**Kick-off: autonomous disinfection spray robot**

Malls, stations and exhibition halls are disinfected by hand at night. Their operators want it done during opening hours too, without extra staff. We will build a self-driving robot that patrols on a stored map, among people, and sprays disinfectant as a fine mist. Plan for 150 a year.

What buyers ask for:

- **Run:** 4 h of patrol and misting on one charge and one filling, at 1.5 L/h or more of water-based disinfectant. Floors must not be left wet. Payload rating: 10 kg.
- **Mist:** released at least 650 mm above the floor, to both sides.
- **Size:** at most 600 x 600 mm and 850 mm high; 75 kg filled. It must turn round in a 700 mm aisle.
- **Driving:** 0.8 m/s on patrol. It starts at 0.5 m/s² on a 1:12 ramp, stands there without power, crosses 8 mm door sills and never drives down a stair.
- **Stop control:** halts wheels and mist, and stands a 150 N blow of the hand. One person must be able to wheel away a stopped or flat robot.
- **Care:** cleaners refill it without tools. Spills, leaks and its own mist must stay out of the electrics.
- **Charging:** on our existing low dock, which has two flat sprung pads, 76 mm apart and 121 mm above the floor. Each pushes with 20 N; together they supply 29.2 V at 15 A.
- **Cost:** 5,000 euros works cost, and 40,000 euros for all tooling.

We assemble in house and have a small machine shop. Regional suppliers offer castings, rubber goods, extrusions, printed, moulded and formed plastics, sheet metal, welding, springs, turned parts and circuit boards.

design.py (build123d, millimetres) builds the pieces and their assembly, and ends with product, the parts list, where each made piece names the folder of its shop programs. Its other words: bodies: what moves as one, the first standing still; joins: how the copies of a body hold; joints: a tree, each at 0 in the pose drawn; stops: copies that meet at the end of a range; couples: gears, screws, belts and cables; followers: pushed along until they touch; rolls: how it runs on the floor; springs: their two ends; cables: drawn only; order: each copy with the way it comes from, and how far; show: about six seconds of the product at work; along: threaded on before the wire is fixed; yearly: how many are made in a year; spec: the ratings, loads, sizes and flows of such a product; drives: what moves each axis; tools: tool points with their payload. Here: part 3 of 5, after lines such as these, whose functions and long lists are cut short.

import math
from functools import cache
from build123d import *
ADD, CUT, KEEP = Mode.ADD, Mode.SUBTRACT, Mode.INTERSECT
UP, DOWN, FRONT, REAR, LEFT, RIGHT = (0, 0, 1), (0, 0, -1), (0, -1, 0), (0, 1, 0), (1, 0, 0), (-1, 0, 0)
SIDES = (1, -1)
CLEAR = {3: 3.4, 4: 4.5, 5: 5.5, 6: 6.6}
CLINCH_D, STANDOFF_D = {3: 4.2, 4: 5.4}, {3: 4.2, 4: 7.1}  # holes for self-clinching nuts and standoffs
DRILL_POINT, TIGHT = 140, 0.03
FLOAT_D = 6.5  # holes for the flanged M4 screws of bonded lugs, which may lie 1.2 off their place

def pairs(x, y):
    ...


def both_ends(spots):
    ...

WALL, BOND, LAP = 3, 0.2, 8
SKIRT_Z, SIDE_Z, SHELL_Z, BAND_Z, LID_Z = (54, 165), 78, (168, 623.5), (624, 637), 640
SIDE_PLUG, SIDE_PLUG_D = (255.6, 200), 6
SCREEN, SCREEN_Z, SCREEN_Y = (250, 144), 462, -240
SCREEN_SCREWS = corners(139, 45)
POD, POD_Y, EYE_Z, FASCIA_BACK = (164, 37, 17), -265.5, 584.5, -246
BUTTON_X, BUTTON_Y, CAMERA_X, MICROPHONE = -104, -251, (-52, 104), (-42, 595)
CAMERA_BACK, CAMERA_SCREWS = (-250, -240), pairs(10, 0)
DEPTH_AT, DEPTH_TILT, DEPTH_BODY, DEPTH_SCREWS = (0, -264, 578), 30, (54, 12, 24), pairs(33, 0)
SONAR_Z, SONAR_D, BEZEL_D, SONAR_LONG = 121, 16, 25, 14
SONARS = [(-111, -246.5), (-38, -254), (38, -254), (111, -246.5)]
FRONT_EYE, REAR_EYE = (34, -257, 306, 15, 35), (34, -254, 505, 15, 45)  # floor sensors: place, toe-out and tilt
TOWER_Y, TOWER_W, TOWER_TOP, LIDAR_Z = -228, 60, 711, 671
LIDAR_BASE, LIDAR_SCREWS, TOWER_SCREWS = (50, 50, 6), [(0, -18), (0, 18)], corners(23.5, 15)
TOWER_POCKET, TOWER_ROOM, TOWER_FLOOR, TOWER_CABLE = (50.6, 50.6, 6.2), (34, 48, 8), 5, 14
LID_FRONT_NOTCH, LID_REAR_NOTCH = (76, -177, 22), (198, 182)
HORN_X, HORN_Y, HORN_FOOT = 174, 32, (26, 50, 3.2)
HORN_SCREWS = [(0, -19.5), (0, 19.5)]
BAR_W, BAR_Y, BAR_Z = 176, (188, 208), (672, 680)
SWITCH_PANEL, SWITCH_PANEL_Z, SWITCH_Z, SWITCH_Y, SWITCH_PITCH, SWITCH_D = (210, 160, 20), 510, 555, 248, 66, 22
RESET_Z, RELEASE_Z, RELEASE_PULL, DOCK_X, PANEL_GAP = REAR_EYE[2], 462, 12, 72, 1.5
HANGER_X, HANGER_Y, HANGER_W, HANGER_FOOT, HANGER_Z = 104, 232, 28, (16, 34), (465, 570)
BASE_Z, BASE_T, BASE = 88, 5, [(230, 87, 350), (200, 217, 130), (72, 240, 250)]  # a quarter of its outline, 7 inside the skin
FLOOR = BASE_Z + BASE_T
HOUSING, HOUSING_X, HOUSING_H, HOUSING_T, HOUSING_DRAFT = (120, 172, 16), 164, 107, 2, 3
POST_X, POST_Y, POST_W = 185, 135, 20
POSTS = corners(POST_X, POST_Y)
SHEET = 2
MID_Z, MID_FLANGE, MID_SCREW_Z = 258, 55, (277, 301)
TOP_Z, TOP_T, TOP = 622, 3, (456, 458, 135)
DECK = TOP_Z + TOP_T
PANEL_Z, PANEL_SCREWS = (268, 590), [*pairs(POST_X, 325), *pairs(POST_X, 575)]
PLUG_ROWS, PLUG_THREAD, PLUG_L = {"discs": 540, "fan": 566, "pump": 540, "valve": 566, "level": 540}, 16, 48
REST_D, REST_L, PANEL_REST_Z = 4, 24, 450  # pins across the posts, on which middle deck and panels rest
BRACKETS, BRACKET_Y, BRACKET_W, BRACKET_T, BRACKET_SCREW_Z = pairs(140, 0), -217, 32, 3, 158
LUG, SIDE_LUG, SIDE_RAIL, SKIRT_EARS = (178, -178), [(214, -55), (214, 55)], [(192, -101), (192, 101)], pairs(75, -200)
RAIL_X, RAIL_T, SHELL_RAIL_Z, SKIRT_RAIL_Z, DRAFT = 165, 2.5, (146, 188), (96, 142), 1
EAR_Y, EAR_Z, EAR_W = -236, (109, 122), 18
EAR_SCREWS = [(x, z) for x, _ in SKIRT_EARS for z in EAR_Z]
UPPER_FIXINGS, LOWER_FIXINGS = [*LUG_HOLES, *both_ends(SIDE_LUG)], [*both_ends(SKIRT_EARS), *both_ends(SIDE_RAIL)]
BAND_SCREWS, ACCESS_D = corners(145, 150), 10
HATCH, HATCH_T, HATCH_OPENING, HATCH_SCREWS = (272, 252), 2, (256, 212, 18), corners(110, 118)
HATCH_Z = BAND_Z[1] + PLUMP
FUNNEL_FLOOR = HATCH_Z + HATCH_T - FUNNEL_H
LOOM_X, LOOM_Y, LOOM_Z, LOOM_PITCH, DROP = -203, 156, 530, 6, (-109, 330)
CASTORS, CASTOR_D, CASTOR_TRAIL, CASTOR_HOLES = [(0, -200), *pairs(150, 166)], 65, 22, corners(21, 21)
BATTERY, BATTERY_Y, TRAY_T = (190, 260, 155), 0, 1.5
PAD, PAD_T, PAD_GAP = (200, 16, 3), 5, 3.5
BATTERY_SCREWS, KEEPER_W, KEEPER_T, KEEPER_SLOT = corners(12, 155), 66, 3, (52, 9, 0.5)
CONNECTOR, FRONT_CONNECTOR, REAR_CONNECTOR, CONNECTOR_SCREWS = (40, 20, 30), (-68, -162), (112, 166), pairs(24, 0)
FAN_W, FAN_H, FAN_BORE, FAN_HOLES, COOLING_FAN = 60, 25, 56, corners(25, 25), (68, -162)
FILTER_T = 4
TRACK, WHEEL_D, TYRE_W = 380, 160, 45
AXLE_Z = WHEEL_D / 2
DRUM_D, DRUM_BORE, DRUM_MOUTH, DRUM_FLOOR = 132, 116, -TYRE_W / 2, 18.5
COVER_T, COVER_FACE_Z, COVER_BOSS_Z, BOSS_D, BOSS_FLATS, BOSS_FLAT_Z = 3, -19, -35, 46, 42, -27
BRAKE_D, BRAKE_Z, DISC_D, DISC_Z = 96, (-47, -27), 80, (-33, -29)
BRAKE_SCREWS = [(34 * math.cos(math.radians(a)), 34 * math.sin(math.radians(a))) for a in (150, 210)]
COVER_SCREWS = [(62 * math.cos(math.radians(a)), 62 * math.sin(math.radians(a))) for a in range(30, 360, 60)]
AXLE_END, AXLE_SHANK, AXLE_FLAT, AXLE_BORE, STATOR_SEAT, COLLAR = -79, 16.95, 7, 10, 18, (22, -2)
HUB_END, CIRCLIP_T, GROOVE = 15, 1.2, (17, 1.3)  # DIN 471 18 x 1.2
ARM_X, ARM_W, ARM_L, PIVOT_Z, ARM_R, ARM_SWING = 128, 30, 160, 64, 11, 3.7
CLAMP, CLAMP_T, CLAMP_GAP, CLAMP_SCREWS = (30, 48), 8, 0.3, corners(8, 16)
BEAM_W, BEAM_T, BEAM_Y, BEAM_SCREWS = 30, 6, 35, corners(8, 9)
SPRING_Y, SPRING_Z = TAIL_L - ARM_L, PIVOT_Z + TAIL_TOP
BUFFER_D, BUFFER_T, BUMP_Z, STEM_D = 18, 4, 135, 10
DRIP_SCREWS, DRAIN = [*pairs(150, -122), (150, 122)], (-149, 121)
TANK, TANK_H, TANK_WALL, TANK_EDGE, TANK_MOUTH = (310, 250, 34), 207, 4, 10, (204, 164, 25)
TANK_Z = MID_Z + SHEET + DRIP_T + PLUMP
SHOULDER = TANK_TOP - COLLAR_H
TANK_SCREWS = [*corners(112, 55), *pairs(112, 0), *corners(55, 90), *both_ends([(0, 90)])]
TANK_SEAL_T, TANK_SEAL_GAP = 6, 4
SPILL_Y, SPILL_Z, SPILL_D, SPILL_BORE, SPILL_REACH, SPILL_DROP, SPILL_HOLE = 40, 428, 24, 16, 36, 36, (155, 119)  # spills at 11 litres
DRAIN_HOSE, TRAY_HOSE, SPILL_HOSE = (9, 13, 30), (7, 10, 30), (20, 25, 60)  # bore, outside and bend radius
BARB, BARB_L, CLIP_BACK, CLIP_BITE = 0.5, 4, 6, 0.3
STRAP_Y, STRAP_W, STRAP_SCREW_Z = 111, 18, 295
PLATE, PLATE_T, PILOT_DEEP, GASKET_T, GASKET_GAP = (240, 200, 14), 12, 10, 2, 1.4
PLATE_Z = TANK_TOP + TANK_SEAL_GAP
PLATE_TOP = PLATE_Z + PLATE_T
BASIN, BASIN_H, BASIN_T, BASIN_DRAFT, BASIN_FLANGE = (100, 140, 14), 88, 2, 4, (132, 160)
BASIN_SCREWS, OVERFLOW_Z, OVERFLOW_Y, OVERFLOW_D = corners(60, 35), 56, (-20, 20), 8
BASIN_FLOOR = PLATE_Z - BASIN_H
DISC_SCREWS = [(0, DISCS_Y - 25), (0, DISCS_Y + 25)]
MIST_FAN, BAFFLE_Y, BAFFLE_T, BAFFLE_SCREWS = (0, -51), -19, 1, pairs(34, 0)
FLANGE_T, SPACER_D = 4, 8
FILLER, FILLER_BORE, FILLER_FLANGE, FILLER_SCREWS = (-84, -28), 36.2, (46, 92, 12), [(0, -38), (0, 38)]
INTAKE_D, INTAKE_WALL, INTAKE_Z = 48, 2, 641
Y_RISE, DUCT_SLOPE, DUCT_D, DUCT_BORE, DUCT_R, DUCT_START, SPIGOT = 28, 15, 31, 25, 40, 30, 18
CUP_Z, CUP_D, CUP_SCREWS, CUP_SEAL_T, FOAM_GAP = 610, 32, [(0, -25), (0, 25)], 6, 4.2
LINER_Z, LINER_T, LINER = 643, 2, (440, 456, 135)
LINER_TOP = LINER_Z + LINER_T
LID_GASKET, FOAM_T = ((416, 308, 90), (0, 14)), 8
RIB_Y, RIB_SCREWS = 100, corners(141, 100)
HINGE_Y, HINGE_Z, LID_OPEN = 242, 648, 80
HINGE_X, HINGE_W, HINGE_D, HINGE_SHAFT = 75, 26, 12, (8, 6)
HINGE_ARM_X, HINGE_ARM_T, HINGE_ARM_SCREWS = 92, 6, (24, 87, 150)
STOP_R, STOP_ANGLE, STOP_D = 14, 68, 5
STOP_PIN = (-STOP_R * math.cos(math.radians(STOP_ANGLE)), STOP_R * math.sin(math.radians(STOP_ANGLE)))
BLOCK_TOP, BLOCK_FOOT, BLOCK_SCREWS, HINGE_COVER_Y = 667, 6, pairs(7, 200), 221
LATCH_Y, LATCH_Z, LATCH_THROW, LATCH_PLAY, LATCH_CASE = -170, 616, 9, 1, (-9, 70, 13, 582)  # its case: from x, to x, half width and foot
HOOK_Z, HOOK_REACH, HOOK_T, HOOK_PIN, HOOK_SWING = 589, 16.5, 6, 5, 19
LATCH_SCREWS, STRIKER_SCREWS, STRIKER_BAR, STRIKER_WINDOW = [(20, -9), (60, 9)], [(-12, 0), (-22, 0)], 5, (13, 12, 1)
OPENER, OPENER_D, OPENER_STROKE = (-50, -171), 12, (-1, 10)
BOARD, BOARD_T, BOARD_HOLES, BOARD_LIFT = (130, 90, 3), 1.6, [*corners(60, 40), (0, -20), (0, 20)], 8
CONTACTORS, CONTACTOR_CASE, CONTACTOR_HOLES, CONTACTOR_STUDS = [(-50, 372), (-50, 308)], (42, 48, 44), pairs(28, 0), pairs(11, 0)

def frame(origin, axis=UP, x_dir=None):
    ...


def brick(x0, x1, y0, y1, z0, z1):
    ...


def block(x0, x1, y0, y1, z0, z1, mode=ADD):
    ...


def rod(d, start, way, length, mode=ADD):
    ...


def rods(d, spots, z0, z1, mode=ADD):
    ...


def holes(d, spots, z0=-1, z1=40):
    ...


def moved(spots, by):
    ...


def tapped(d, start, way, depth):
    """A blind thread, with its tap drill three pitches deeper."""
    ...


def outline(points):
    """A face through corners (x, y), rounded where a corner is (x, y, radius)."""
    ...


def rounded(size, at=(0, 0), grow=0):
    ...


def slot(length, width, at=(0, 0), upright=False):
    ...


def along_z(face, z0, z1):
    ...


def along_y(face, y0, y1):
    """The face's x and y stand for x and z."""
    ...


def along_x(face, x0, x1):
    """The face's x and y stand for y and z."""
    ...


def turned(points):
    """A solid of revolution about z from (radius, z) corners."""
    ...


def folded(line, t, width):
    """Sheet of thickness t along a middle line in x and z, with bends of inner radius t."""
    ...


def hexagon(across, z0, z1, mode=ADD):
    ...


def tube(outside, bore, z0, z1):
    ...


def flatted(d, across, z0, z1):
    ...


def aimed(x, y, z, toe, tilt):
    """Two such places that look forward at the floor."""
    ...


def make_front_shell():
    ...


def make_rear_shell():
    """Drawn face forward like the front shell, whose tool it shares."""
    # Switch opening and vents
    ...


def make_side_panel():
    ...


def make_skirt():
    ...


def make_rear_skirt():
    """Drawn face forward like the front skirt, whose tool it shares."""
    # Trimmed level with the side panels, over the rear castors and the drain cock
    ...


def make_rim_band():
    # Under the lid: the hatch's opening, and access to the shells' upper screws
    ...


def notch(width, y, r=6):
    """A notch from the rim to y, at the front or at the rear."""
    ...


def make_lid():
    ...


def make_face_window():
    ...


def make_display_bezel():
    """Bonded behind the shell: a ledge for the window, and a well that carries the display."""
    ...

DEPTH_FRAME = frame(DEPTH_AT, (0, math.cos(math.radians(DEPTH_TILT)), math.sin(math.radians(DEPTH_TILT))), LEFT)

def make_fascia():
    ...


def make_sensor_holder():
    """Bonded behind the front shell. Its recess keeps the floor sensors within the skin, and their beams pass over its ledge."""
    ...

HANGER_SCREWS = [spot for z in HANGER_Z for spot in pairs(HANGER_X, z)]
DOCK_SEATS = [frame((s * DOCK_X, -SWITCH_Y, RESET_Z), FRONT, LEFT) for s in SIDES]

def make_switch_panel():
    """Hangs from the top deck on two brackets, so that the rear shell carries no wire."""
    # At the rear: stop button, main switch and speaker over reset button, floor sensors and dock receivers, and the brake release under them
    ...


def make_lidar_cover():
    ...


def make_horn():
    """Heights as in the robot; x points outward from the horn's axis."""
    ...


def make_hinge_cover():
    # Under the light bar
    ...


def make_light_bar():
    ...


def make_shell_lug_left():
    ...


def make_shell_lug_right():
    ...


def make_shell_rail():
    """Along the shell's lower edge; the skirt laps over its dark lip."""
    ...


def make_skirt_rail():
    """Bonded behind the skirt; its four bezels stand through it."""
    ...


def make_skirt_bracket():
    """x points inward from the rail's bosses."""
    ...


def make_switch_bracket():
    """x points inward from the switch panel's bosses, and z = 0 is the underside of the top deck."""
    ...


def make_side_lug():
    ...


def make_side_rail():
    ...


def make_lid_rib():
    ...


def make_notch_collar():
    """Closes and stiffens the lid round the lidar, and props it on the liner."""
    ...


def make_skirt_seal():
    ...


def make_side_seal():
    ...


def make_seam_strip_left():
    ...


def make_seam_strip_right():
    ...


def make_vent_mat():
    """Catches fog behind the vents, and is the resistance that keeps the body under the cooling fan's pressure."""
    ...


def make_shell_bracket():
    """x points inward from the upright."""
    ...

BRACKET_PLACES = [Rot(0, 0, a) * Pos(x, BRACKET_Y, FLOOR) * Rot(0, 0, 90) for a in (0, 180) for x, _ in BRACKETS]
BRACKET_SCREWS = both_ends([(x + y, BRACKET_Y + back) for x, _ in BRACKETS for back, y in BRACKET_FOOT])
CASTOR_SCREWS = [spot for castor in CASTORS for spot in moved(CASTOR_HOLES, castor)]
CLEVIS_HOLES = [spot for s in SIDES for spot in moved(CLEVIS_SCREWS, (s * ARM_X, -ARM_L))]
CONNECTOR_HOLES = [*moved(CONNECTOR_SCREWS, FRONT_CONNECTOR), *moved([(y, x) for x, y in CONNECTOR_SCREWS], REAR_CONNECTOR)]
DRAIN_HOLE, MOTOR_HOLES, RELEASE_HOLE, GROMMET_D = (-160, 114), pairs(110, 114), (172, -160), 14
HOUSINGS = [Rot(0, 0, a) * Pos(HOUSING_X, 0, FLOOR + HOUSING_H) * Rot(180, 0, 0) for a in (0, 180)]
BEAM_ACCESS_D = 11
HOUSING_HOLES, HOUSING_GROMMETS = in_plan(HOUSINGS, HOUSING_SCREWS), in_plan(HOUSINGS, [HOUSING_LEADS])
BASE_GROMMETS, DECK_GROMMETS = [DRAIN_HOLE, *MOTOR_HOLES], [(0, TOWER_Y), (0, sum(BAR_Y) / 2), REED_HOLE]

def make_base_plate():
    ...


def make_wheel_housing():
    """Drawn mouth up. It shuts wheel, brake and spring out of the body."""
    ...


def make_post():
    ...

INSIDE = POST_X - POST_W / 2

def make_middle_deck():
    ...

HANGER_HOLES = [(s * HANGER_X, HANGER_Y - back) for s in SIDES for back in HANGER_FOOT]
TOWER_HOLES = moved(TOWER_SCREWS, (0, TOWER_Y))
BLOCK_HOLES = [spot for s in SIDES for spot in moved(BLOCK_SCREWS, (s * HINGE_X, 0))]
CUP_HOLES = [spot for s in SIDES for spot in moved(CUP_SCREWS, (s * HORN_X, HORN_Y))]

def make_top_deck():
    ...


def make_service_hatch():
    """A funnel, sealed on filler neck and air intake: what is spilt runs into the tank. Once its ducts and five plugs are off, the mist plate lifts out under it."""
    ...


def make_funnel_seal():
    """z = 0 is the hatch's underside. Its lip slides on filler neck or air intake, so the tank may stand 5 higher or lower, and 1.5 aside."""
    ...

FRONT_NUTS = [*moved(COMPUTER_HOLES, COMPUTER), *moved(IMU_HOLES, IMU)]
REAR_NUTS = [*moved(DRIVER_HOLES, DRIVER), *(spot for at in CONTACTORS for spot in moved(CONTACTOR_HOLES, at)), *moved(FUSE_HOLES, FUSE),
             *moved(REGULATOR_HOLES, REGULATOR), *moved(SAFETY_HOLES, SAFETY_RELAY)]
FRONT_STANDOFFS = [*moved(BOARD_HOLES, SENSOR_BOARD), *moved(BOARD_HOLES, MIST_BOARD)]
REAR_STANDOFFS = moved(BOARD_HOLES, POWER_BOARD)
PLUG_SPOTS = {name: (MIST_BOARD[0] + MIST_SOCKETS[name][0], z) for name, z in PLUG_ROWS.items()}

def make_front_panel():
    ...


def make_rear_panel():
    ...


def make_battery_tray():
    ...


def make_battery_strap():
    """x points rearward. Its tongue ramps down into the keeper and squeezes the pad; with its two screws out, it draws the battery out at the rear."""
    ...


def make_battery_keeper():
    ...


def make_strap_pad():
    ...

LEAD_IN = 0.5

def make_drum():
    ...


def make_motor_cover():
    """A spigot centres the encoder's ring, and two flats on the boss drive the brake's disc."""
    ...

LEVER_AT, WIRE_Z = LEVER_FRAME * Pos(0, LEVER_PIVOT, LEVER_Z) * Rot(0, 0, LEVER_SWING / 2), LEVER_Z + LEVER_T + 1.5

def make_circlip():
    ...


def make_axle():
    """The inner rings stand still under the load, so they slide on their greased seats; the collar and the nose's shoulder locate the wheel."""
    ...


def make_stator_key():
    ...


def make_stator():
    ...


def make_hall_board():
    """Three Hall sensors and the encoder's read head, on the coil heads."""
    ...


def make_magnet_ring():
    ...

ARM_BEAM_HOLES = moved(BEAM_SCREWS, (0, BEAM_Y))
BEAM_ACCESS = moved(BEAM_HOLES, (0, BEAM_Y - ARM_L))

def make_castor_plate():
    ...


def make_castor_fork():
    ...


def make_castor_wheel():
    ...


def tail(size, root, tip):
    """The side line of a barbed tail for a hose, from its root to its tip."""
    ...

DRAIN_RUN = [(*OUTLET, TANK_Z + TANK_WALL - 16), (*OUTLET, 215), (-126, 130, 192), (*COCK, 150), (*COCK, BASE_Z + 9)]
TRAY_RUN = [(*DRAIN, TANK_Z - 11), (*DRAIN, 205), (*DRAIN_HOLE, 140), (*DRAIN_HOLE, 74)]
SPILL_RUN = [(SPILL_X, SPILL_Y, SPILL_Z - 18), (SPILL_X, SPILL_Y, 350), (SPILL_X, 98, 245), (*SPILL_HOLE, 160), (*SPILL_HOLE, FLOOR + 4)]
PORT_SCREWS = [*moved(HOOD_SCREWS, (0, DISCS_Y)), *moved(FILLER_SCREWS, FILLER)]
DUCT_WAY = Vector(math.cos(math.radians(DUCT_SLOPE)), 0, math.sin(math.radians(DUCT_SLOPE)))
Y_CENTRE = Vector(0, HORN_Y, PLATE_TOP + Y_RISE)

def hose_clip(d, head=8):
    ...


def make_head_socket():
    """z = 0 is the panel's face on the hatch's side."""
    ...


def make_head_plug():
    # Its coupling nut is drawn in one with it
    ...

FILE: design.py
def make_drain_barb():
    with BuildPart() as part:
        add(turned([(2.5, 2), (6, 2), (6, 0), (4, 0), (4, -10), *tail(TRAY_HOSE, -10, -26), (2.5, -26)]))
    return part.part


def make_fan_frame():
    with BuildPart() as part:
        add(along_z(rounded((FAN_W, FAN_W, 5)), 0, FAN_H))
        holes(FAN_BORE, [(0, 0)])
        add([Rot(0, 0, a) * brick(-29, 29, -1.5, 1.5, 0, 3) for a in (0, 90)])
        rods(24, [(0, 0)], 0, 3)
        rods(12, [(0, 0)], 3, 18)
        holes(4.3, FAN_HOLES)
    return part.part


def make_fan_impeller():
    with BuildPart() as part:
        add(turned([(6.05, 3.1), (12, 3.1), (12, 23), (0, 23), (0, 18.1), (6.05, 18.1)]))
        add([Rot(0, 0, 360 * k / 7) * Pos(0, 0, 13) * Rot(50, 0, 0) * brick(10, 26, -8, 8, -0.6, 0.6) for k in range(7)])
    return part.part


def grille(t):
    with BuildPart() as part:
        add(along_z(rounded((FAN_W, FAN_W, 5)), 0, t))
        add([along_z(slot(2 * math.sqrt(27**2 - (6 * k) ** 2), 4, (0, 6 * k)), 0, t) for k in range(-4, 5)], mode=CUT)
        holes(CLEAR[4], FAN_HOLES)
    return part.part


def make_fan_guard():
    return grille(1)


def make_fan_filter():
    # The cooling fan blows inward through it, and holds the body some pascals over the room; its mat is left out
    return grille(FILTER_T)


# ---------------------------------------------------------------- lid, hinge and latch
HORN_HOLES = [spot for s in SIDES for spot in moved(HORN_SCREWS, (s * HORN_X, HORN_Y))]
ARM_HOLES = [(s * HINGE_ARM_X, y) for s in SIDES for y in HINGE_ARM_SCREWS]
STRIKER_HOLES = moved(STRIKER_SCREWS, (0, LATCH_Y))


def make_lid_liner():
    with BuildPart() as part:
        add(along_z(rounded(LINER), 0, LINER_T))
        cuts = [notch(LID_FRONT_NOTCH[0], LID_FRONT_NOTCH[1] - 16), notch(LID_REAR_NOTCH[0], LID_REAR_NOTCH[1] - 10)]
        add([along_z(face, 0, LINER_T) for face in cuts], mode=CUT)
        holes(70, [FILLER])
        holes(INTAKE_D + 6, [MIST_FAN])
        holes(DUCT_BORE + 0.6, pairs(HORN_X, HORN_Y))
        holes(FLOAT_D, RIB_SCREWS)
        holes(CLEAR[3], [*HORN_HOLES, *ARM_HOLES])
        holes(CLINCH_D[3], STRIKER_HOLES)
    return part.part


def make_lid_buffer():
    return tube(BUFFER_D, STEM_D, 0, LINER_Z - BAND_Z[1])


def make_lid_gasket():
    """Soft open-cell foam, about 30 N in all: it keeps dust off the filler, and a spill away from the latch."""
    with BuildPart() as part:
        add(along_z(rounded(*LID_GASKET), 0, FOAM_T))
        add(along_z(rounded(*LID_GASKET, -FOAM_T), 0, FOAM_T), mode=CUT)
    return part.part


def hinge_block_profile():
    """Seen along the hinge, which is its origin."""
    deck, top = DECK - HINGE_Z, BLOCK_TOP - HINGE_Z
    return outline([(-49, deck), (-13, deck), (-13, -9.5, 6.5), (9.5, -9.5, 9), (9.5, 8, 8), (-1, top, 6), (-30, top, 2), (-30, deck + BLOCK_FOOT, 6.5), (-49, deck + BLOCK_FOOT)])


def make_hinge_block():
    with BuildPart() as part:
        add(along_x(hinge_block_profile(), -HINGE_W / 2, HINGE_W / 2))
        rod(HINGE_D, (-20, 0, 0), LEFT, 40, CUT)
        rod(STOP_D, (-20, *STOP_PIN), LEFT, 40, CUT)
        holes(CLEAR[4], moved(BLOCK_SCREWS, (0, -HINGE_Y)), -30, 0)
        tapped(3, (0, HINGE_COVER_Y - HINGE_Y, BLOCK_TOP - HINGE_Z), DOWN, 7)
    return part.part

def make_hinge_arm():
    """Lies flat: x runs rearward from the hinge, and y up."""
    foot, nose = LINER_TOP - HINGE_Z, HINGE_ARM_SCREWS[0] - HINGE_Y - 8
    with BuildPart() as part:
        add(along_z(outline([(nose, foot), (-34, foot), (-24, -9.5, 6), (9.5, -9.5, 9), (9.5, 9, 8), (-2, 22, 9), (-17, 16, 10), (-28, foot + 14, 10), (nose, foot + 14, 4)]),
            0, HINGE_ARM_T))
        add(flatted(HINGE_SHAFT[0] + 0.1, HINGE_SHAFT[1] + 0.1, 0, HINGE_ARM_T), mode=CUT)
        with BuildSketch():
            SlotArc(Edge.make_circle(STOP_R, start_angle=180 - STOP_ANGLE - 3, end_angle=180 - STOP_ANGLE + LID_OPEN - 0.8), STOP_D + 0.4)
        extrude(amount=HINGE_ARM_T, mode=CUT)
        for y in HINGE_ARM_SCREWS:
            tapped(3, (y - HINGE_Y, foot, HINGE_ARM_T / 2), REAR, 8)
    return part.part


def make_hinge_barrel():
    seat, grip = (HINGE_D + 2 * TIGHT) / 2, (HINGE_SHAFT[0] - TIGHT) / 2
    with BuildPart() as part:
        add(turned([(0, -24), (seat, -24), (seat, 0), (7.5, 0), (7.5, 0.8), (grip, 0.8), (grip, -20), (0, -20)]))
    return part.part


def make_hinge_shaft():
    with BuildPart() as part:
        rods(HINGE_SHAFT[0], [(0, 0)], -20, 1)
        add(flatted(*HINGE_SHAFT, 1, HINGE_ARM_T + 1))
    return part.part


STRIKER_FOOT = HOOK_Z + HOOK_REACH - LATCH_PLAY - STRIKER_BAR
STRIKER_LINE = [(-28, LINER_Z - SHEET / 2), (0, LINER_Z - SHEET / 2), (0, STRIKER_FOOT)]
BOLT_X, BOLT_W, BOLT_H, BOLT_HEAD = (3, 45), 10, 6, (4, 7)  # its head, by length and half width, stops it at both ends


def make_striker():
    with BuildPart() as part:
        add(folded(STRIKER_LINE, SHEET, 22))
        add(along_x(rounded(STRIKER_WINDOW, (0, STRIKER_FOOT + STRIKER_BAR + STRIKER_WINDOW[1] / 2)), -2, 2), mode=CUT)
        holes(4, STRIKER_SCREWS, 630, 650)
    return part.part


def make_latch():
    """A hook latch. The lid's 68 N pull in line with the hook's pivot and only rub, so 16 N at the bolt free the lid."""
    # The solenoid and the hook's spring lie in the case
    x0, x1, half, foot = LATCH_CASE
    with BuildPart() as part:
        block(x0, x1, -half, half, foot, TOP_Z)
        block(x0, BOLT_X[0], -half, half, STRIKER_FOOT - 2, TOP_Z, CUT)
        block(x0, 24, -HOOK_T / 2 - 0.1, HOOK_T / 2 + 0.1, foot, TOP_Z - 1, CUT)
        block(x0, BOLT_X[1] + LATCH_THROW, -BOLT_W / 2 - 0.05, BOLT_W / 2 + 0.05, LATCH_Z - BOLT_H / 2 - 0.05, LATCH_Z + BOLT_H / 2 + 0.05, CUT)
        block(BOLT_X[1] - BOLT_HEAD[0], BOLT_X[1] + LATCH_THROW, -BOLT_HEAD[1] - 0.2, BOLT_HEAD[1] + 0.2, LATCH_Z - BOLT_H / 2 - 0.05, LATCH_Z + BOLT_H / 2 + 0.05, CUT)
        rod(HOOK_PIN, (0, -half, HOOK_Z), REAR, 2 * half)
        holes(3, LATCH_SCREWS, TOP_Z - 7, TOP_Z)
    return part.part


def make_latch_hook():
    """Its pivot is the origin. The striker's bar pushes it aside by its ramp as the lid shuts."""
    with BuildPart() as part:
        add(along_y(outline([(-5.5, -5.5, 5), (12, -5.5, 9), (12, 31.5, 1), (7, 31.5), (7, 24.5), (2.5, 24.5), (-2.5, HOOK_REACH + 1), (-2.5, HOOK_REACH), (3.5, HOOK_REACH, 1),
                             (3.5, 5.5, 2), (-5.5, 5.5, 5)]), -HOOK_T / 2, HOOK_T / 2))
        rod(HOOK_PIN + 0.1, (0, -HOOK_T, 0), REAR, 2 * HOOK_T, CUT)
    return part.part


def make_latch_bolt():
    """The solenoid's plunger: a pin across its fork draws the hook's head."""
    with BuildPart() as part:
        block(*BOLT_X, -BOLT_W / 2, BOLT_W / 2, LATCH_Z - BOLT_H / 2, LATCH_Z + BOLT_H / 2)
        block(BOLT_X[1] - BOLT_HEAD[0], BOLT_X[1], -BOLT_HEAD[1], BOLT_HEAD[1], LATCH_Z - BOLT_H / 2, LATCH_Z + BOLT_H / 2)
        block(BOLT_X[0], 24, -HOOK_T / 2 - 0.1, HOOK_T / 2 + 0.1, LATCH_Z - BOLT_H, LATCH_Z + BOLT_H, CUT)
        rod(3, (5.5, -BOLT_W / 2, LATCH_Z), REAR, BOLT_W)
    return part.part


def make_lid_opener():
    """z = 0 is the top of the deck. It throws the lid's edge up by 12 when the bolt is drawn."""
    # Its spring is left out
    low, high = OPENER_STROKE
    with BuildPart() as part:
        hexagon(17, 0, 5)
        rods(OPENER_D, [(0, 0)], -32, 0)
        holes(6.1, [(0, 0)], 0, 5)
        holes(8.1, [(0, 0)], low - high - 4, 0)
    return part.part


def make_opener_pin():
    top, collar = LINER_Z - DECK, -OPENER_STROKE[1]
    with BuildPart() as part:
        add(turned([(0, collar - 4), (4, collar - 4), (4, collar), (3, collar), (3, top, 2), (0, top)]))
    return part.part


def make_release_pull():
    # Ends the Bowden cable that draws the latch without power; its knob pulls out by the latch's throw, and is drawn in one with its fitting
    with BuildPart() as part:
        hexagon(10, -4, 0)
        add(turned([(0, 9), (3, 9), (3, 0), (2.5, 0), (2.5, -14), (9, -16), (9, -20, 1.5), (0, -20)]))
    return part.part


def unit(body, flange, spots, d=CLEAR[4]):
    """A cased unit on a foot of 2 with screw holes."""
    with BuildPart() as part:
        add(along_z(rounded((*flange, 3)), 0, 2))
        add(along_z(rounded((*body[:2], min(body[:2]) / 12)), 2, body[2]))
        holes(d, spots, 0, 2)
    return part.part


def finned(body, flange, spots):
    with BuildPart() as part:
        add(unit(body, flange, spots))
        add([brick(x - 2, x + 2, -body[1], body[1], body[2] - 6, body[2]) for x in range(-48, 49, 8)], mode=CUT)
    return part.part


def make_contactor():
    with BuildPart() as part:
        add(unit(CONTACTOR_CASE, (68, 48), CONTACTOR_HOLES))
        rods(6, CONTACTOR_STUDS, CONTACTOR_CASE[2], CONTACTOR_CASE[2] + 10)
    return part.part


def make_terminal_boot():
    """A slit in its side passes a second lead."""
    with BuildPart() as part:
        add(turned([(2.9, 0), (8, 0), (8, 10, 3), (4.5, 14), (2.9, 14)]))
        block(0, 9, -1.8, 1.8, 4, 8, CUT)
    return part.part


def make_battery():
    with BuildPart() as part:
        add(along_z(rounded((*BATTERY[:2], 8)), 0, BATTERY[2]))
        for s in SIDES:
            block(s * 55 - 16, s * 55 + 16, BATTERY[1] / 2, BATTERY[1] / 2 + 8, 112, 128)
    return part.part


def board():
    with BuildPart() as part:
        add(along_z(rounded(BOARD), 0, BOARD_T))
        holes(3.2, BOARD_HOLES)
    return part.part


make_power_board = make_mist_board = make_sensor_board = board


def make_lidar():
    with BuildPart() as part:
        add(along_z(rounded(LIDAR_BASE), 0, 38))
        add(turned([(0, 38), (22.5, 38), (22.5, 55), (20, 55), (20, 65.5, 2), (14, 69), (13, 69), (13, 68.6), (0, 68.6)]))
        holes(3, LIDAR_SCREWS, 0, 7)
    return part.part


def make_depth_camera():
    w, h, long = DEPTH_BODY
    with BuildPart() as part:
        add(along_z(rounded((w, h, 3)), 0, long))
        add(along_z(rounded((76, h, 3)), long, long + 2))
        for x, wide in ((-20, 8), (-8, 8), (5, 9), (19, 10)):
            add(along_z(slot(wide, 7, (x, 0)), 0, 1.5), mode=CUT)
        holes(3.2, DEPTH_SCREWS)
    return part.part


def make_camera():
    with BuildPart() as part:
        add(along_z(rounded((27, 18, 2)), -3, 0))
        add(turned([(0, 0), (5, 0), (5, 14), (3, 14), (2.5, 13), (0, 13.5)]))
        holes(3.2, CAMERA_SCREWS, -3, 0)
    return part.part


def make_display():
    with BuildPart() as part:
        add(along_z(rounded((264, 156, 3)), -12, 0))
        add(along_z(rounded((290, 104, 3)), -8, -6))
        holes(3.4, SCREEN_SCREWS, -12, 0)
    return part.part


def make_sonar():
    with BuildPart() as part:
        add(turned([(0, 0), (5.5, 0), (5.5, -0.6), (6.3, -0.6), (6.3, 0), (SONAR_D / 2, 0), (SONAR_D / 2, -SONAR_LONG), (10, -SONAR_LONG), (10, -SONAR_LONG - 3),
            (0, -SONAR_LONG - 3)]))
    return part.part


# From its tail, which stands 0.1 out of the rail's boss, to its face; the cone under its head lies in the bezel's mouth.
CONTACT_TAIL, CONTACT_FACE, CONTACT_R, CONTACT_FLATS, CONTACT_FLAT_Z, CONTACT_WASHER = -SONAR_LONG - 0.1, 10, 9.9, 17, 5, (22, 6.6, 2)
CONTACT = [(SONAR_D / 2 - LEAD_IN, CONTACT_TAIL), (SONAR_D / 2, CONTACT_TAIL + LEAD_IN), (SONAR_D / 2, -0.15), (CONTACT_R, CONTACT_R - SONAR_D / 2 - 0.15),
           (CONTACT_R, CONTACT_FACE - 1.5), (CONTACT_R - 1.5, CONTACT_FACE)]


def make_charging_contact():
    """Goes in from outside, so that its head takes the dock's push; a spanner holds its flats while the terminal is screwed on."""
    with BuildPart() as part:
        add(turned([(0, CONTACT_TAIL), *CONTACT, (0, CONTACT_FACE)]))
        for s in SIDES:
            add(along_x(outline([(s * CONTACT_FLATS / 2, CONTACT_FLAT_Z), (s * 12, CONTACT_FLAT_Z), (s * 12, CONTACT_FACE), (s * CONTACT_FLATS / 2, CONTACT_FACE)]), -12, 12), mode=CUT)
        tapped(6, (0, 0, CONTACT_TAIL), UP, 12)
    return part.part


def switch_body(collar, high, long, catch):
    """For a panel hole of 22, with a bore for what the hand moves, whose foot is caught under a step."""
    with BuildPart() as part:
        add(turned([(0, -long), (SWITCH_D / 2, -long), (SWITCH_D / 2, 0), (collar / 2, 0), (collar / 2, high), (8.05, high), (8.05, catch), (9.1, catch), (9.1, -8), (0, -8)]))
    return part.part


def switch_foot(catch):
    return [(0, catch - 2), (9, catch - 2), (9, catch), (8, catch)]


STOP_CATCH, WAKE_CATCH, KNOB_CATCH = -2, -4, -6


def make_stop_button():
    with BuildPart() as part:
        add(turned([*switch_foot(STOP_CATCH), (8, 12), (20, 12), (20, 20, 4), (0, 23)]))
    return part.part


def make_wake_button():
    with BuildPart() as part:
        add(turned([*switch_foot(WAKE_CATCH), (8, 4.5, 1), (0, 4.5)]))
    return part.part


def switch_knob(length):
    with BuildPart() as part:
        add(turned([*switch_foot(KNOB_CATCH), (8, 8), (0, 8)]))
        add(along_z(slot(length, 9, upright=True), 5, 19))
    return part.part


def make_speaker():
    with BuildPart() as part:
        add(turned([(0, -4), (18, 0), (23, 0), (23, -3), (13, -12), (13, -20), (0, -20)]))
    return part.part


def small_box(w, d, h):
    with BuildPart() as part:
        Box(w, d, h, align=(Align.CENTER, Align.CENTER, Align.MIN))
    return part.part


# ---------------------------------------------------------------- standard parts
HEADS = {"ISO4762": {3: (5.5, 3), 4: (7, 4), 5: (8.5, 5), 6: (10, 6)}, "ISO7380": {3: (5.7, 1.65), 4: (7.6, 2.2), 5: (9.5, 2.75), 6: (10.5, 3.3)},
         "FLANGED": {4: (9.4, 2.2)}, "TAPPING": {2.9: (5.5, 2.4), 3.5: (6.6, 2.9)}}


def screw(name):
    kind, size = name.split()
    d, length = map(float, size.lstrip("M").split("x"))
    across, high = HEADS[kind][d]
    crown = {"ISO4762": [(across / 2, high)], "ISO7380": [(across / 2, 0.3 * high), (0.22 * across, high)],
             "FLANGED": [(across / 2, 0.8), (0.38 * across, 0.8), (0.18 * across, high)], "TAPPING": [(across / 2, 0.6 * high), (0.34 * across, high)]}[kind]
    with BuildPart() as part:
        add(turned([(0, -length), (0.38 * d, -length), (d / 2, 0.12 * d - length), (d / 2, 0), (across / 2, 0), *crown, (0, high)]))
        hexagon(0.6 * d if kind != "ISO4762" else 0.8 * d, 0.45 * high, high, CUT)
    return part.part


def nut(d, across, high):
    with BuildPart() as part:
        hexagon(across, 0, high)
        holes(d, [(0, 0)], 0, high)
    return part.part


def make_pivot_nut():
    with BuildPart() as part:
        add(nut(8, 13, 6.8))
        add(tube(11.5, 8, 6.8, 9.2))
    return part.part


def clinch_nut(d, across, high):
    with BuildPart() as part:
        add(turned([(d / 2, -0.9), (CLINCH_D[d] / 2, -0.9), (CLINCH_D[d] / 2, 0), (across / 2, 0), (across / 2, high), (d / 2, high)]))
    return part.part


def spring_pin(d, length):
    # Drawn as it sits in its hole, without its slit
    with BuildPart() as part:
        add(tube(d + 2 * TIGHT, 0.6 * d, 0, length))
        chamfer(part.edges().filter_by(GeomType.CIRCLE).sort_by(SortBy.RADIUS)[-2:], 0.5)
    return part.part


def make_cable_clamp():
    """z = 0 is its adhesive face, and the cables pass along y."""
    with BuildPart() as part:
        add(along_y(outline([(-32, 0), (32, 0), (32, 15.5, 4), (-32, 15.5, 4)]), -7, 7))
        add(along_y(rounded((58, 11, 2), (0, 8)), -7, 7), mode=CUT)
    return part.part


def make_slot_nut():
    """z = 0 is the post's face, and x runs along its slot; a sprung ball keeps it where it is put."""
    with BuildPart() as part:
        add(along_x(outline([(-2.9, -0.4), (2.9, -0.4), (2.9, -1.8), (5, -1.8), (5, -3.3), (3.2, -5), (-3.2, -5), (-5, -3.3), (-5, -1.8), (-2.9, -1.8)]), -5, 8))
        with Locations((5, 0, -4.5)):
            Sphere(1.5)
        holes(4, [(0, 0)], -6, 0)
    return part.part


def grommet(t, d=GROMMET_D):
    r = d / 2
    with BuildPart() as part:
        add(turned([(r - 2.5, -2.5), (r - 0.5, -2.5), (r + 0.8, -0.5), (r + 0.8, 0), (r, 0), (r, t), (r + 2.5, t), (r + 2.5, t + 2, 1), (r - 2.5, t + 2)]))
    return part.part


def blanking_plug(d, t):
    r = d / 2
    with BuildPart() as part:
        add(turned([(0, -t - 1.2), (r - 0.5, -t - 1.2), (r + 0.5, -t - 0.2), (r + 0.5, -t), (r, -t), (r, 0), (r + 1.2, 0), (r + 1.2, 0.5), (r, 1), (0, 1)]))
    return part.part


def make_rivet_nut():
    with BuildPart() as part:
        add(turned([(2, TANK_SEAL_GAP), (4.5, TANK_SEAL_GAP), (4.5, 0), (3, 0), (3, -13), (0, -13), (0, -11), (2, -11)]))
    return part.part


# ---------------------------------------------------------------- places
HERE, ABOUT = Location(), Rot(0, 0, 180)
ENDS = [HERE, ABOUT]
WHEELS = [frame((s * TRACK / 2, 0, AXLE_Z), (s, 0, 0), DOWN) for s in SIDES]
PIVOTS = [Pos(s * ARM_X, -ARM_L, PIVOT_Z) for s in SIDES]
CLEVISES = [pivot * end for pivot, end in zip(PIVOTS, ENDS[::-1])]
BEAM_AT = (0, BEAM_Y - ARM_L, PIVOT_Z + ARM_R)
PANEL_Y = POST_Y + POST_W / 2
FRONT_PANEL, REAR_PANEL = frame((0, -PANEL_Y, 0), FRONT, LEFT), frame((0, PANEL_Y, 0), REAR, RIGHT)
FANS = [Pos(*MIST_FAN, PLATE_TOP), Pos(*COOLING_FAN, FLOOR)]
SONAR_PLACES = [frame((x, y, SONAR_Z), FRONT, LEFT) for x, y in SONARS]
CONTACT_PLACES = [ABOUT * p for p in SONAR_PLACES[1:3]]
FLOOR_EYES = [*aimed(*FRONT_EYE), *(ABOUT * p for p in aimed(*REAR_EYE))]
DOCK_EYES = [ABOUT * p for p in DOCK_SEATS]
CONNECTORS = [Pos(*FRONT_CONNECTOR, FLOOR), Pos(*REAR_CONNECTOR, FLOOR) * Rot(0, 0, 90)]
CAMERAS = [frame((x, y, EYE_Z), FRONT, LEFT) for x, y in zip(CAMERA_X, CAMERA_BACK)]
DISPLAY = frame((0, SCREEN_Y, SCREEN_Z), FRONT, LEFT)
STOP_AT, SWITCH_AT, RESET_AT, WAKE_AT = (0, SWITCH_Y, SWITCH_Z), (SWITCH_PITCH, SWITCH_Y, SWITCH_Z), (0, SWITCH_Y, RESET_Z), (BUTTON_X, BUTTON_Y, EYE_Z)
STOP_PLACE, SWITCH_PLACE, RESET_PLACE = (frame(at, REAR, LEFT) for at in (STOP_AT, SWITCH_AT, RESET_AT))
WAKE_PLACE = frame(WAKE_AT, FRONT, LEFT)
RELEASE_AT = (0, SWITCH_Y, RELEASE_Z)
RELEASE_PLACE = frame(RELEASE_AT, REAR, LEFT)
LEVERS = [wheel * LEVER_AT for wheel in WHEELS]
PLUGS = [frame((x, -PANEL_Y, z), REAR, LEFT) for x, z in PLUG_SPOTS.values()]
BOOTS = [REAR_PANEL * Pos(*stud, SHEET + CONTACTOR_CASE[2]) * Rot(0, 0, 180) for at in CONTACTORS for stud in moved(CONTACTOR_STUDS, at)]
SPILL_PLACE = frame((TANK[0] / 2, SPILL_Y, SPILL_Z), LEFT, DOWN)
HINGES = [frame((s * (HINGE_X + HINGE_W / 2), HINGE_Y, HINGE_Z), (s, 0, 0), REAR) for s in SIDES]
DUCTS = [Pos(Y_CENTRE) * end for end in ENDS]
CLIPS = [duct * place for duct in DUCTS for place in (frame(DUCT_WAY * (DUCT_START + SPIGOT / 2), DUCT_WAY, REAR), Pos(HORN_X, 0, CUP_Z - 8 - Y_CENTRE.Z) * Rot(0, 0, 90))]
# Each liquid hose with its size, its run, and the tails that it is clipped on, with the turn of each clip
HOSES = {"Drain hose": (DRAIN_HOSE, DRAIN_RUN, {"Tank outlet-1": 180, "Drain cock-1": 180}), "Tray hose": (TRAY_HOSE, TRAY_RUN, {"Drain barb-1": 0}),
         "Overflow hose": (SPILL_HOSE, SPILL_RUN, {"Overflow elbow-1": -90, "Duckbill-1": 0})}
BATTERY_Z = FLOOR + TRAY_T
IN_TRAY = Pos(0, BATTERY_Y, BATTERY_Z) * Rot(0, 0, 90)
CLAMP_PLACES = [*(frame((-POST_X - POST_W / 2, s * POST_Y, LOOM_Z + 4 * LOOM_PITCH), RIGHT, UP) for s in SIDES), FRONT_PANEL * Pos(*DROP, SHEET)]
# Four pins point inward under the middle deck, and four outward through the panels
REST_PINS = [*(frame((x + math.copysign(4, x), y, MID_Z - REST_D / 2), (-x, 0, 0)) for x, y in POSTS),
             *(frame((x, y - math.copysign(8, y), PANEL_REST_Z), (0, y, 0)) for x, y in POSTS)]
MID_SCREW_SPOTS = [(s, t * POST_Y, z) for s in SIDES for t in SIDES for z in MID_SCREW_Z]
SLOT_NUTS = [frame((s * INSIDE, y, z), (-s, 0, 0), UP) for s, y, z in MID_SCREW_SPOTS] + [p * Pos(x, z) * Rot(0, 0, 90) for p in (FRONT_PANEL, REAR_PANEL) for x, z in PANEL_SCREWS]


def on_top(spots, z, place=HERE):
    return [place * Pos(x, y, z) for x, y in spots]


def from_below(spots, z, place=HERE):
    return [place * Pos(x, y, z) * Rot(180, 0, 0) for x, y in spots]


INSERTS = on_top(UPPER_FIXINGS, TOP_Z) + from_below(both_ends(SIDE_RAIL), FLOOR) + from_below(RIB_SCREWS, LINER_TOP)
BOARD_STANDOFFS = on_top(FRONT_STANDOFFS, 0, FRONT_PANEL) + on_top(REAR_STANDOFFS, 0, REAR_PANEL)
STRAP_SPOTS = [(s, t * STRAP_Y) for t in SIDES for s in SIDES]
# Each clinch nut with the sheet that it sits in
CLINCH_NUTS = [
    *(("Front panel-1", p) for p in from_below(FRONT_NUTS, 0, FRONT_PANEL)),
    *(("Rear panel-1", p) for p in from_below(REAR_NUTS, 0, REAR_PANEL)),
    *(("Middle deck-1", p) for p in from_below(DRIP_SCREWS, MID_Z) + [frame((s * (INSIDE - SHEET), y, STRAP_SCREW_Z), (-s, 0, 0)) for s, y in STRAP_SPOTS]),
    *(("Top deck-1", p) for p in from_below(BLOCK_HOLES, TOP_Z)),
    *((f"Shell bracket-{k}", p * frame((BRACKET_T / 2, 0, BRACKET_SCREW_Z - FLOOR), LEFT)) for k, p in enumerate(BRACKET_PLACES, 1)),
    *((f"Skirt bracket-{k}", p) for k, p in enumerate(on_top(both_ends(SKIRT_EARS), FLOOR + BRACKET_T), 1)),
    *((f"Switch bracket-{k // 2 + 1}", p) for k, p in enumerate(from_below(HANGER_HOLES, TOP_Z - BRACKET_T))),
]
WASHER_T = 0.8
SCREWS = {
    "Motor cover screw": ("ISO4762 M4x10", [p for wheel in WHEELS for p in from_below(COVER_SCREWS, DRUM_MOUTH - COVER_T, wheel)]),
    "Axle clamp screw": ("ISO4762 M6x20", [p for s in SIDES for p in from_below(moved(CLAMP_SCREWS, (s * ARM_X, 0)), AXLE_Z - AXLE_FLAT - CLAMP_T)]),
    "Brake screw": ("ISO4762 M4x35", [p for wheel in WHEELS for p in from_below(BRAKE_SCREWS, BRAKE_Z[0] - ARM_W, wheel)]),
    "Beam screw": ("ISO7380 M5x16", [p for pivot in PIVOTS for p in on_top(ARM_BEAM_HOLES, ARM_R + BEAM_T, pivot)]),
    "Clevis screw": ("ISO4762 M5x16", on_top(CLEVIS_HOLES, FLOOR)),
    "Spring post screw": ("ISO4762 M6x16", from_below(pairs(ARM_X, SPRING_Y), BASE_Z)),
    "Castor screw": ("ISO7380 M5x8", from_below(CASTOR_SCREWS, BASE_Z - 3)),
    "Post screw": ("ISO4762 M5x16", from_below(POSTS, BASE_Z) + on_top(POSTS, DECK)),
    "Battery screw": ("ISO7380 M5x10", [Pos(x, BATTERY_Y + y, BATTERY_Z + (KEEPER_T if y < 0 else SHEET)) for x, y in BATTERY_SCREWS]),
    "Bracket screw": ("ISO7380 M4x8", on_top(BRACKET_SCREWS, FLOOR + BRACKET_T)),
    "Housing screw": ("FLANGED M4x8", on_top(HOUSING_HOLES, FLOOR + HOUSING_T)),
    "Connector screw": ("ISO7380 M3x6", on_top(CONNECTOR_HOLES, FLOOR + 2)),
    "Cooling fan screw": ("ISO4762 M4x30", on_top(FAN_HOLES, FAN_H + 1, FANS[1])),
    "Slot screw": ("ISO7380 M4x6", [nut_place * Pos(0, 0, SHEET) for nut_place in SLOT_NUTS]),
    "Drip tray screw": ("ISO7380 M4x8", on_top(DRIP_SCREWS, TANK_Z + WASHER_T)),
    "Mist plate screw": ("ISO7380 M4x25", on_top(TANK_SCREWS, PLATE_TOP)),
    "Strap screw": ("ISO7380 M4x8", [frame((s * (INSIDE + SHEET), y, STRAP_SCREW_Z), (s, 0, 0)) for s, y in STRAP_SPOTS]),
    "Mist fan screw": ("TAPPING 3.5x38", on_top(FAN_HOLES, FAN_H + FLANGE_T, FANS[0])),
    "Port screw": ("TAPPING 3.5x13", on_top(PORT_SCREWS, PLATE_TOP + GASKET_GAP + FLANGE_T)),
    "Baffle screw": ("TAPPING 3.5x9.5", from_below(BAFFLE_SCREWS, PLATE_Z - BAFFLE_T)),
    "Basin screw": ("TAPPING 3.5x9.5", from_below(BASIN_SCREWS, PLATE_Z - BASIN_T)),
    "Disc module screw": ("ISO7380 M4x10", from_below(DISC_SCREWS, BASIN_FLOOR - BASIN_T)),
    "Cup screw": ("TAPPING 3.5x13", on_top(CUP_HOLES, DECK)),
    "Unit screw": ("ISO7380 M4x8", on_top(FRONT_NUTS, SHEET + 2, FRONT_PANEL) + on_top(REAR_NUTS, SHEET + 2, REAR_PANEL)),
    "Board screw": ("ISO7380 M3x6", [p * Pos(0, 0, BOARD_LIFT + BOARD_T) for p in BOARD_STANDOFFS]),
    "Lidar screw": ("ISO4762 M3x10", from_below(moved(LIDAR_SCREWS, (0, TOWER_Y)), LIDAR_Z - TOWER_FLOOR)),
    "Lidar bracket screw": ("ISO7380 M4x10", from_below(TOWER_HOLES, TOP_Z)),
    "Latch screw": ("ISO7380 M3x8", on_top(moved(LATCH_SCREWS, (0, LATCH_Y)), DECK)),
    "Display screw": ("TAPPING 2.9x9.5", from_below(SCREEN_SCREWS, -8, DISPLAY)),
    "Camera screw": ("TAPPING 2.9x9.5", [p for camera in CAMERAS for p in from_below(CAMERA_SCREWS, -3, camera)] + on_top(DEPTH_SCREWS, DEPTH_BODY[2] + 2, DEPTH_FRAME)),
    "Terminal screw": ("ISO7380 M6x12", [p * Pos(0, 0, CONTACT_TAIL - CONTACT_WASHER[2]) * Rot(180, 0, 0) for p in CONTACT_PLACES]),
    "Switch panel screw": ("TAPPING 3.5x13", [frame((x, HANGER_Y - BRACKET_T, z), FRONT) for x, z in HANGER_SCREWS]),
    "Switch bracket screw": ("ISO7380 M4x10", on_top(HANGER_HOLES, DECK)),
    "Upper shell screw": ("FLANGED M4x10", on_top(UPPER_FIXINGS, DECK)),
    "Shell rail screw": ("ISO7380 M4x8", [end * frame((x, BRACKET_Y - BRACKET_T / 2 - RAIL_T, BRACKET_SCREW_Z), FRONT) for end in ENDS for x, _ in BRACKETS]),
    "Skirt bracket screw": ("TAPPING 3.5x13", [end * frame((x, EAR_Y + BRACKET_T, z), REAR) for end in ENDS for x, z in EAR_SCREWS]),
    "Lower shell screw": ("FLANGED M4x12", from_below(LOWER_FIXINGS, BASE_Z)),
    "Band screw": ("ISO7380 M4x10", on_top(BAND_SCREWS, HATCH_Z)),
    "Hatch screw": ("ISO7380 M4x12", on_top(HATCH_SCREWS, HATCH_Z + HATCH_T)),
    "Liner screw": ("FLANGED M4x10", from_below(RIB_SCREWS, LINER_Z)),

    "Horn screw": ("TAPPING 2.9x9.5", from_below(HORN_HOLES, LINER_Z)),
    "Hinge arm screw": ("ISO7380 M3x8", from_below(ARM_HOLES, LINER_Z)),
    "Striker screw": ("ISO7380 M3x6", from_below(STRIKER_HOLES, LINER_Z - SHEET)),
    "Hinge block screw": ("ISO7380 M4x12", on_top(BLOCK_HOLES, DECK + BLOCK_FOOT)),
    "Hinge cover screw": ("ISO7380 M3x10", on_top(pairs(HINGE_X, HINGE_COVER_Y), BAR_Z[0])),
}
# Screws of the running gear, frame, units and lid take medium thread lock; it is kept off the shells and the lidar's case, which it would crack.
LOCKS = {f"{name} screw": "thread lock" for name in ("Motor cover", "Axle clamp", "Brake", "Beam", "Clevis", "Spring post", "Castor", "Post", "Battery", "Bracket", "Slot",
                                                     "Strap", "Unit", "Board", "Lidar bracket", "Latch", "Hinge arm", "Striker", "Hinge block")} | {"Lidar screw": "nylon patch"}
# Stainless, in and about the tank
WETTED = {f"{name} screw" for name in ("Drip tray", "Mist plate", "Mist fan", "Port", "Baffle", "Basin", "Disc module")}


def copies(piece, places):
    return [place * piece for place in places]


def screws(name):
    return copies(screw(SCREWS[name][0]), SCREWS[name][1])


def in_wheels(piece, z=0):
    return copies(piece, [wheel * Pos(0, 0, z) for wheel in WHEELS])


def clips(name):
    size, run, tails = HOSES[name]
    places = [Pos(end) * Pos(0, 0, way * CLIP_BACK) * Rot(0, 0, turn) for end, way, turn in zip((run[0], run[-1]), (-1, 1), tails.values())]
    return copies(hose_clip(size[1] - 2 * CLIP_BITE, 6), places)


def on_panel(place, spot, lift=SHEET):
    return place * Pos(*spot, lift)


if __name__ == "__main__":
    assembly = Compound(children=[
        HERE * make_front_shell(),  # Front shell-1
        ABOUT * make_rear_shell(),  # Rear shell-1
        *copies(make_side_panel(), ENDS),  # Side panel
        HERE * make_skirt(),  # Skirt-1
        ABOUT * make_rear_skirt(),  # Rear skirt-1
        HERE * make_rim_band(),  # Rim band-1
        HERE * make_lid(),  # Lid-1
        HERE * make_face_window(),  # Face window-1
        HERE * make_display_bezel(),  # Display bezel-1
        HERE * make_fascia(),  # Fascia-1
        HERE * make_sensor_holder(),  # Sensor holder-1
        ABOUT * make_switch_panel(),  # Switch panel-1
        HERE * make_lidar_cover(),  # Lidar cover-1
        *copies(make_horn(), [Pos(0, HORN_Y) * end * Pos(HORN_X, 0) for end in ENDS]),  # Horn
        HERE * make_hinge_cover(),  # Hinge cover-1
        HERE * make_light_bar(),  # Light bar-1
        *copies(make_shell_lug_left(), ENDS),  # Shell lug left
        *copies(make_shell_lug_right(), ENDS),  # Shell lug right
        *copies(make_shell_rail(), ENDS),  # Shell rail
        *copies(make_skirt_rail(), ENDS),  # Skirt rail
        *copies(make_side_lug(), ENDS),  # Side lug
        *copies(make_side_rail(), ENDS),  # Side rail
        *copies(make_lid_rib(), ENDS),  # Lid rib
        HERE * make_notch_collar(),  # Notch collar-1
        *copies(make_skirt_seal(), ENDS),  # Skirt seal
        *copies(make_side_seal(), ENDS),  # Side seal
        *copies(make_seam_strip_left(), ENDS),  # Seam strip left
        *copies(make_seam_strip_right(), ENDS),  # Seam strip right
        ABOUT * make_vent_mat(),  # Vent mat-1
        *copies(blanking_plug(SIDE_PLUG_D, WALL + 0.2), [end * frame((SIDE_PLUG[0], 0, SIDE_PLUG[1]), LEFT) for end in ENDS]),  # Side plug
        *copies(make_shell_bracket(), BRACKET_PLACES),  # Shell bracket
        *copies(make_skirt_bracket(), [end * Pos(x, EAR_Y, FLOOR) * Rot(0, 0, 90) for end in ENDS for x, _ in SKIRT_EARS]),  # Skirt bracket
        *copies(make_switch_bracket(), [Pos(x, y, TOP_Z) * Rot(0, 0, -90) for x, y in pairs(HANGER_X, HANGER_Y)]),  # Switch bracket
        *copies(tube(5, 4, -8, 0), INSERTS),  # Insert

        Pos(0, 0, BASE_Z) * make_base_plate(),  # Base plate-1
        *copies(blanking_plug(BEAM_ACCESS_D, BASE_T), on_top(BEAM_ACCESS, FLOOR)),  # Base plug
        *copies(make_wheel_housing(), HOUSINGS),  # Wheel housing
        *copies(grommet(HOUSING_T), on_top(HOUSING_GROMMETS, FLOOR + HOUSING_H)),  # Housing grommet
        *copies(make_post(), on_top(POSTS, FLOOR)),  # Post
        *copies(make_slot_nut(), SLOT_NUTS),  # Slot nut
        *copies(spring_pin(REST_D, REST_L), REST_PINS),  # Rest pin
        Pos(0, 0, MID_Z) * make_middle_deck(),  # Middle deck-1
        Pos(0, 0, TOP_Z) * make_top_deck(),  # Top deck-1
        *copies(tube(STANDOFF_D[4], 4, 0, BAND_Z[1] - WALL - TOP_Z), on_top([*BAND_SCREWS, *HATCH_SCREWS], TOP_Z)),  # Band standoff
        *copies(clinch_nut(4, 7.9, 2), [place for _, place in CLINCH_NUTS]),  # Clinch nut
        Pos(0, 0, FUNNEL_FLOOR) * make_service_hatch(),  # Service hatch-1
        *copies(make_funnel_seal(), on_top([FILLER, MIST_FAN], FUNNEL_FLOOR - HATCH_T)),  # Funnel seal
        *copies(grommet(TOP_T), on_top(DECK_GROMMETS, TOP_Z)),  # Deck grommet
        *copies(grommet(BASE_T), on_top(BASE_GROMMETS, BASE_Z)),  # Base grommet
        *copies(make_head_socket(), PLUGS),  # Head socket
        *copies(nut(PLUG_THREAD, 19, 3), [p * Pos(0, 0, -SHEET - 3) for p in PLUGS]),  # Socket nut
        *copies(make_head_plug(), PLUGS),  # Head plug
        *copies(make_cable_clamp(), CLAMP_PLACES),  # Cable clamp
        FRONT_PANEL * make_front_panel(),  # Front panel-1
        REAR_PANEL * make_rear_panel(),  # Rear panel-1
        Pos(0, BATTERY_Y, FLOOR) * make_battery_tray(),  # Battery tray-1
        Pos(0, BATTERY_Y, BATTERY_Z) * make_battery(),  # Battery-1
        IN_TRAY * make_battery_strap(),  # Battery strap-1
        IN_TRAY * make_battery_keeper(),  # Battery keeper-1
        *copies(make_strap_pad(), [IN_TRAY * Pos(0, 0, BATTERY[2] + PAD_GAP - PAD_T), *(Pos(0, s * STRAP_Y, SHOULDER + PAD_GAP - PAD_T) for s in SIDES)]),  # Strap pad
        *copies(make_castor_plate(), on_top(CASTORS, 0)),  # Castor plate
        *copies(make_castor_fork(), on_top(CASTORS, 0)),  # Castor fork
        *copies(make_castor_wheel(), [frame((x, y + CASTOR_TRAIL, CASTOR_D / 2), LEFT) for x, y in CASTORS]),  # Castor wheel

        *in_wheels(make_axle()),  # Axle
        *in_wheels(make_stator_key()),  # Stator key
        *in_wheels(make_stator()),  # Stator
        *in_wheels(make_circlip(), HUB_END),  # Circlip
        *in_wheels(make_hall_board()),  # Hall and encoder board
        *in_wheels(make_magnet_ring()),  # Magnet ring
        *in_wheels(make_drum()),  # Drum
        *in_wheels(make_motor_cover()),  # Motor cover
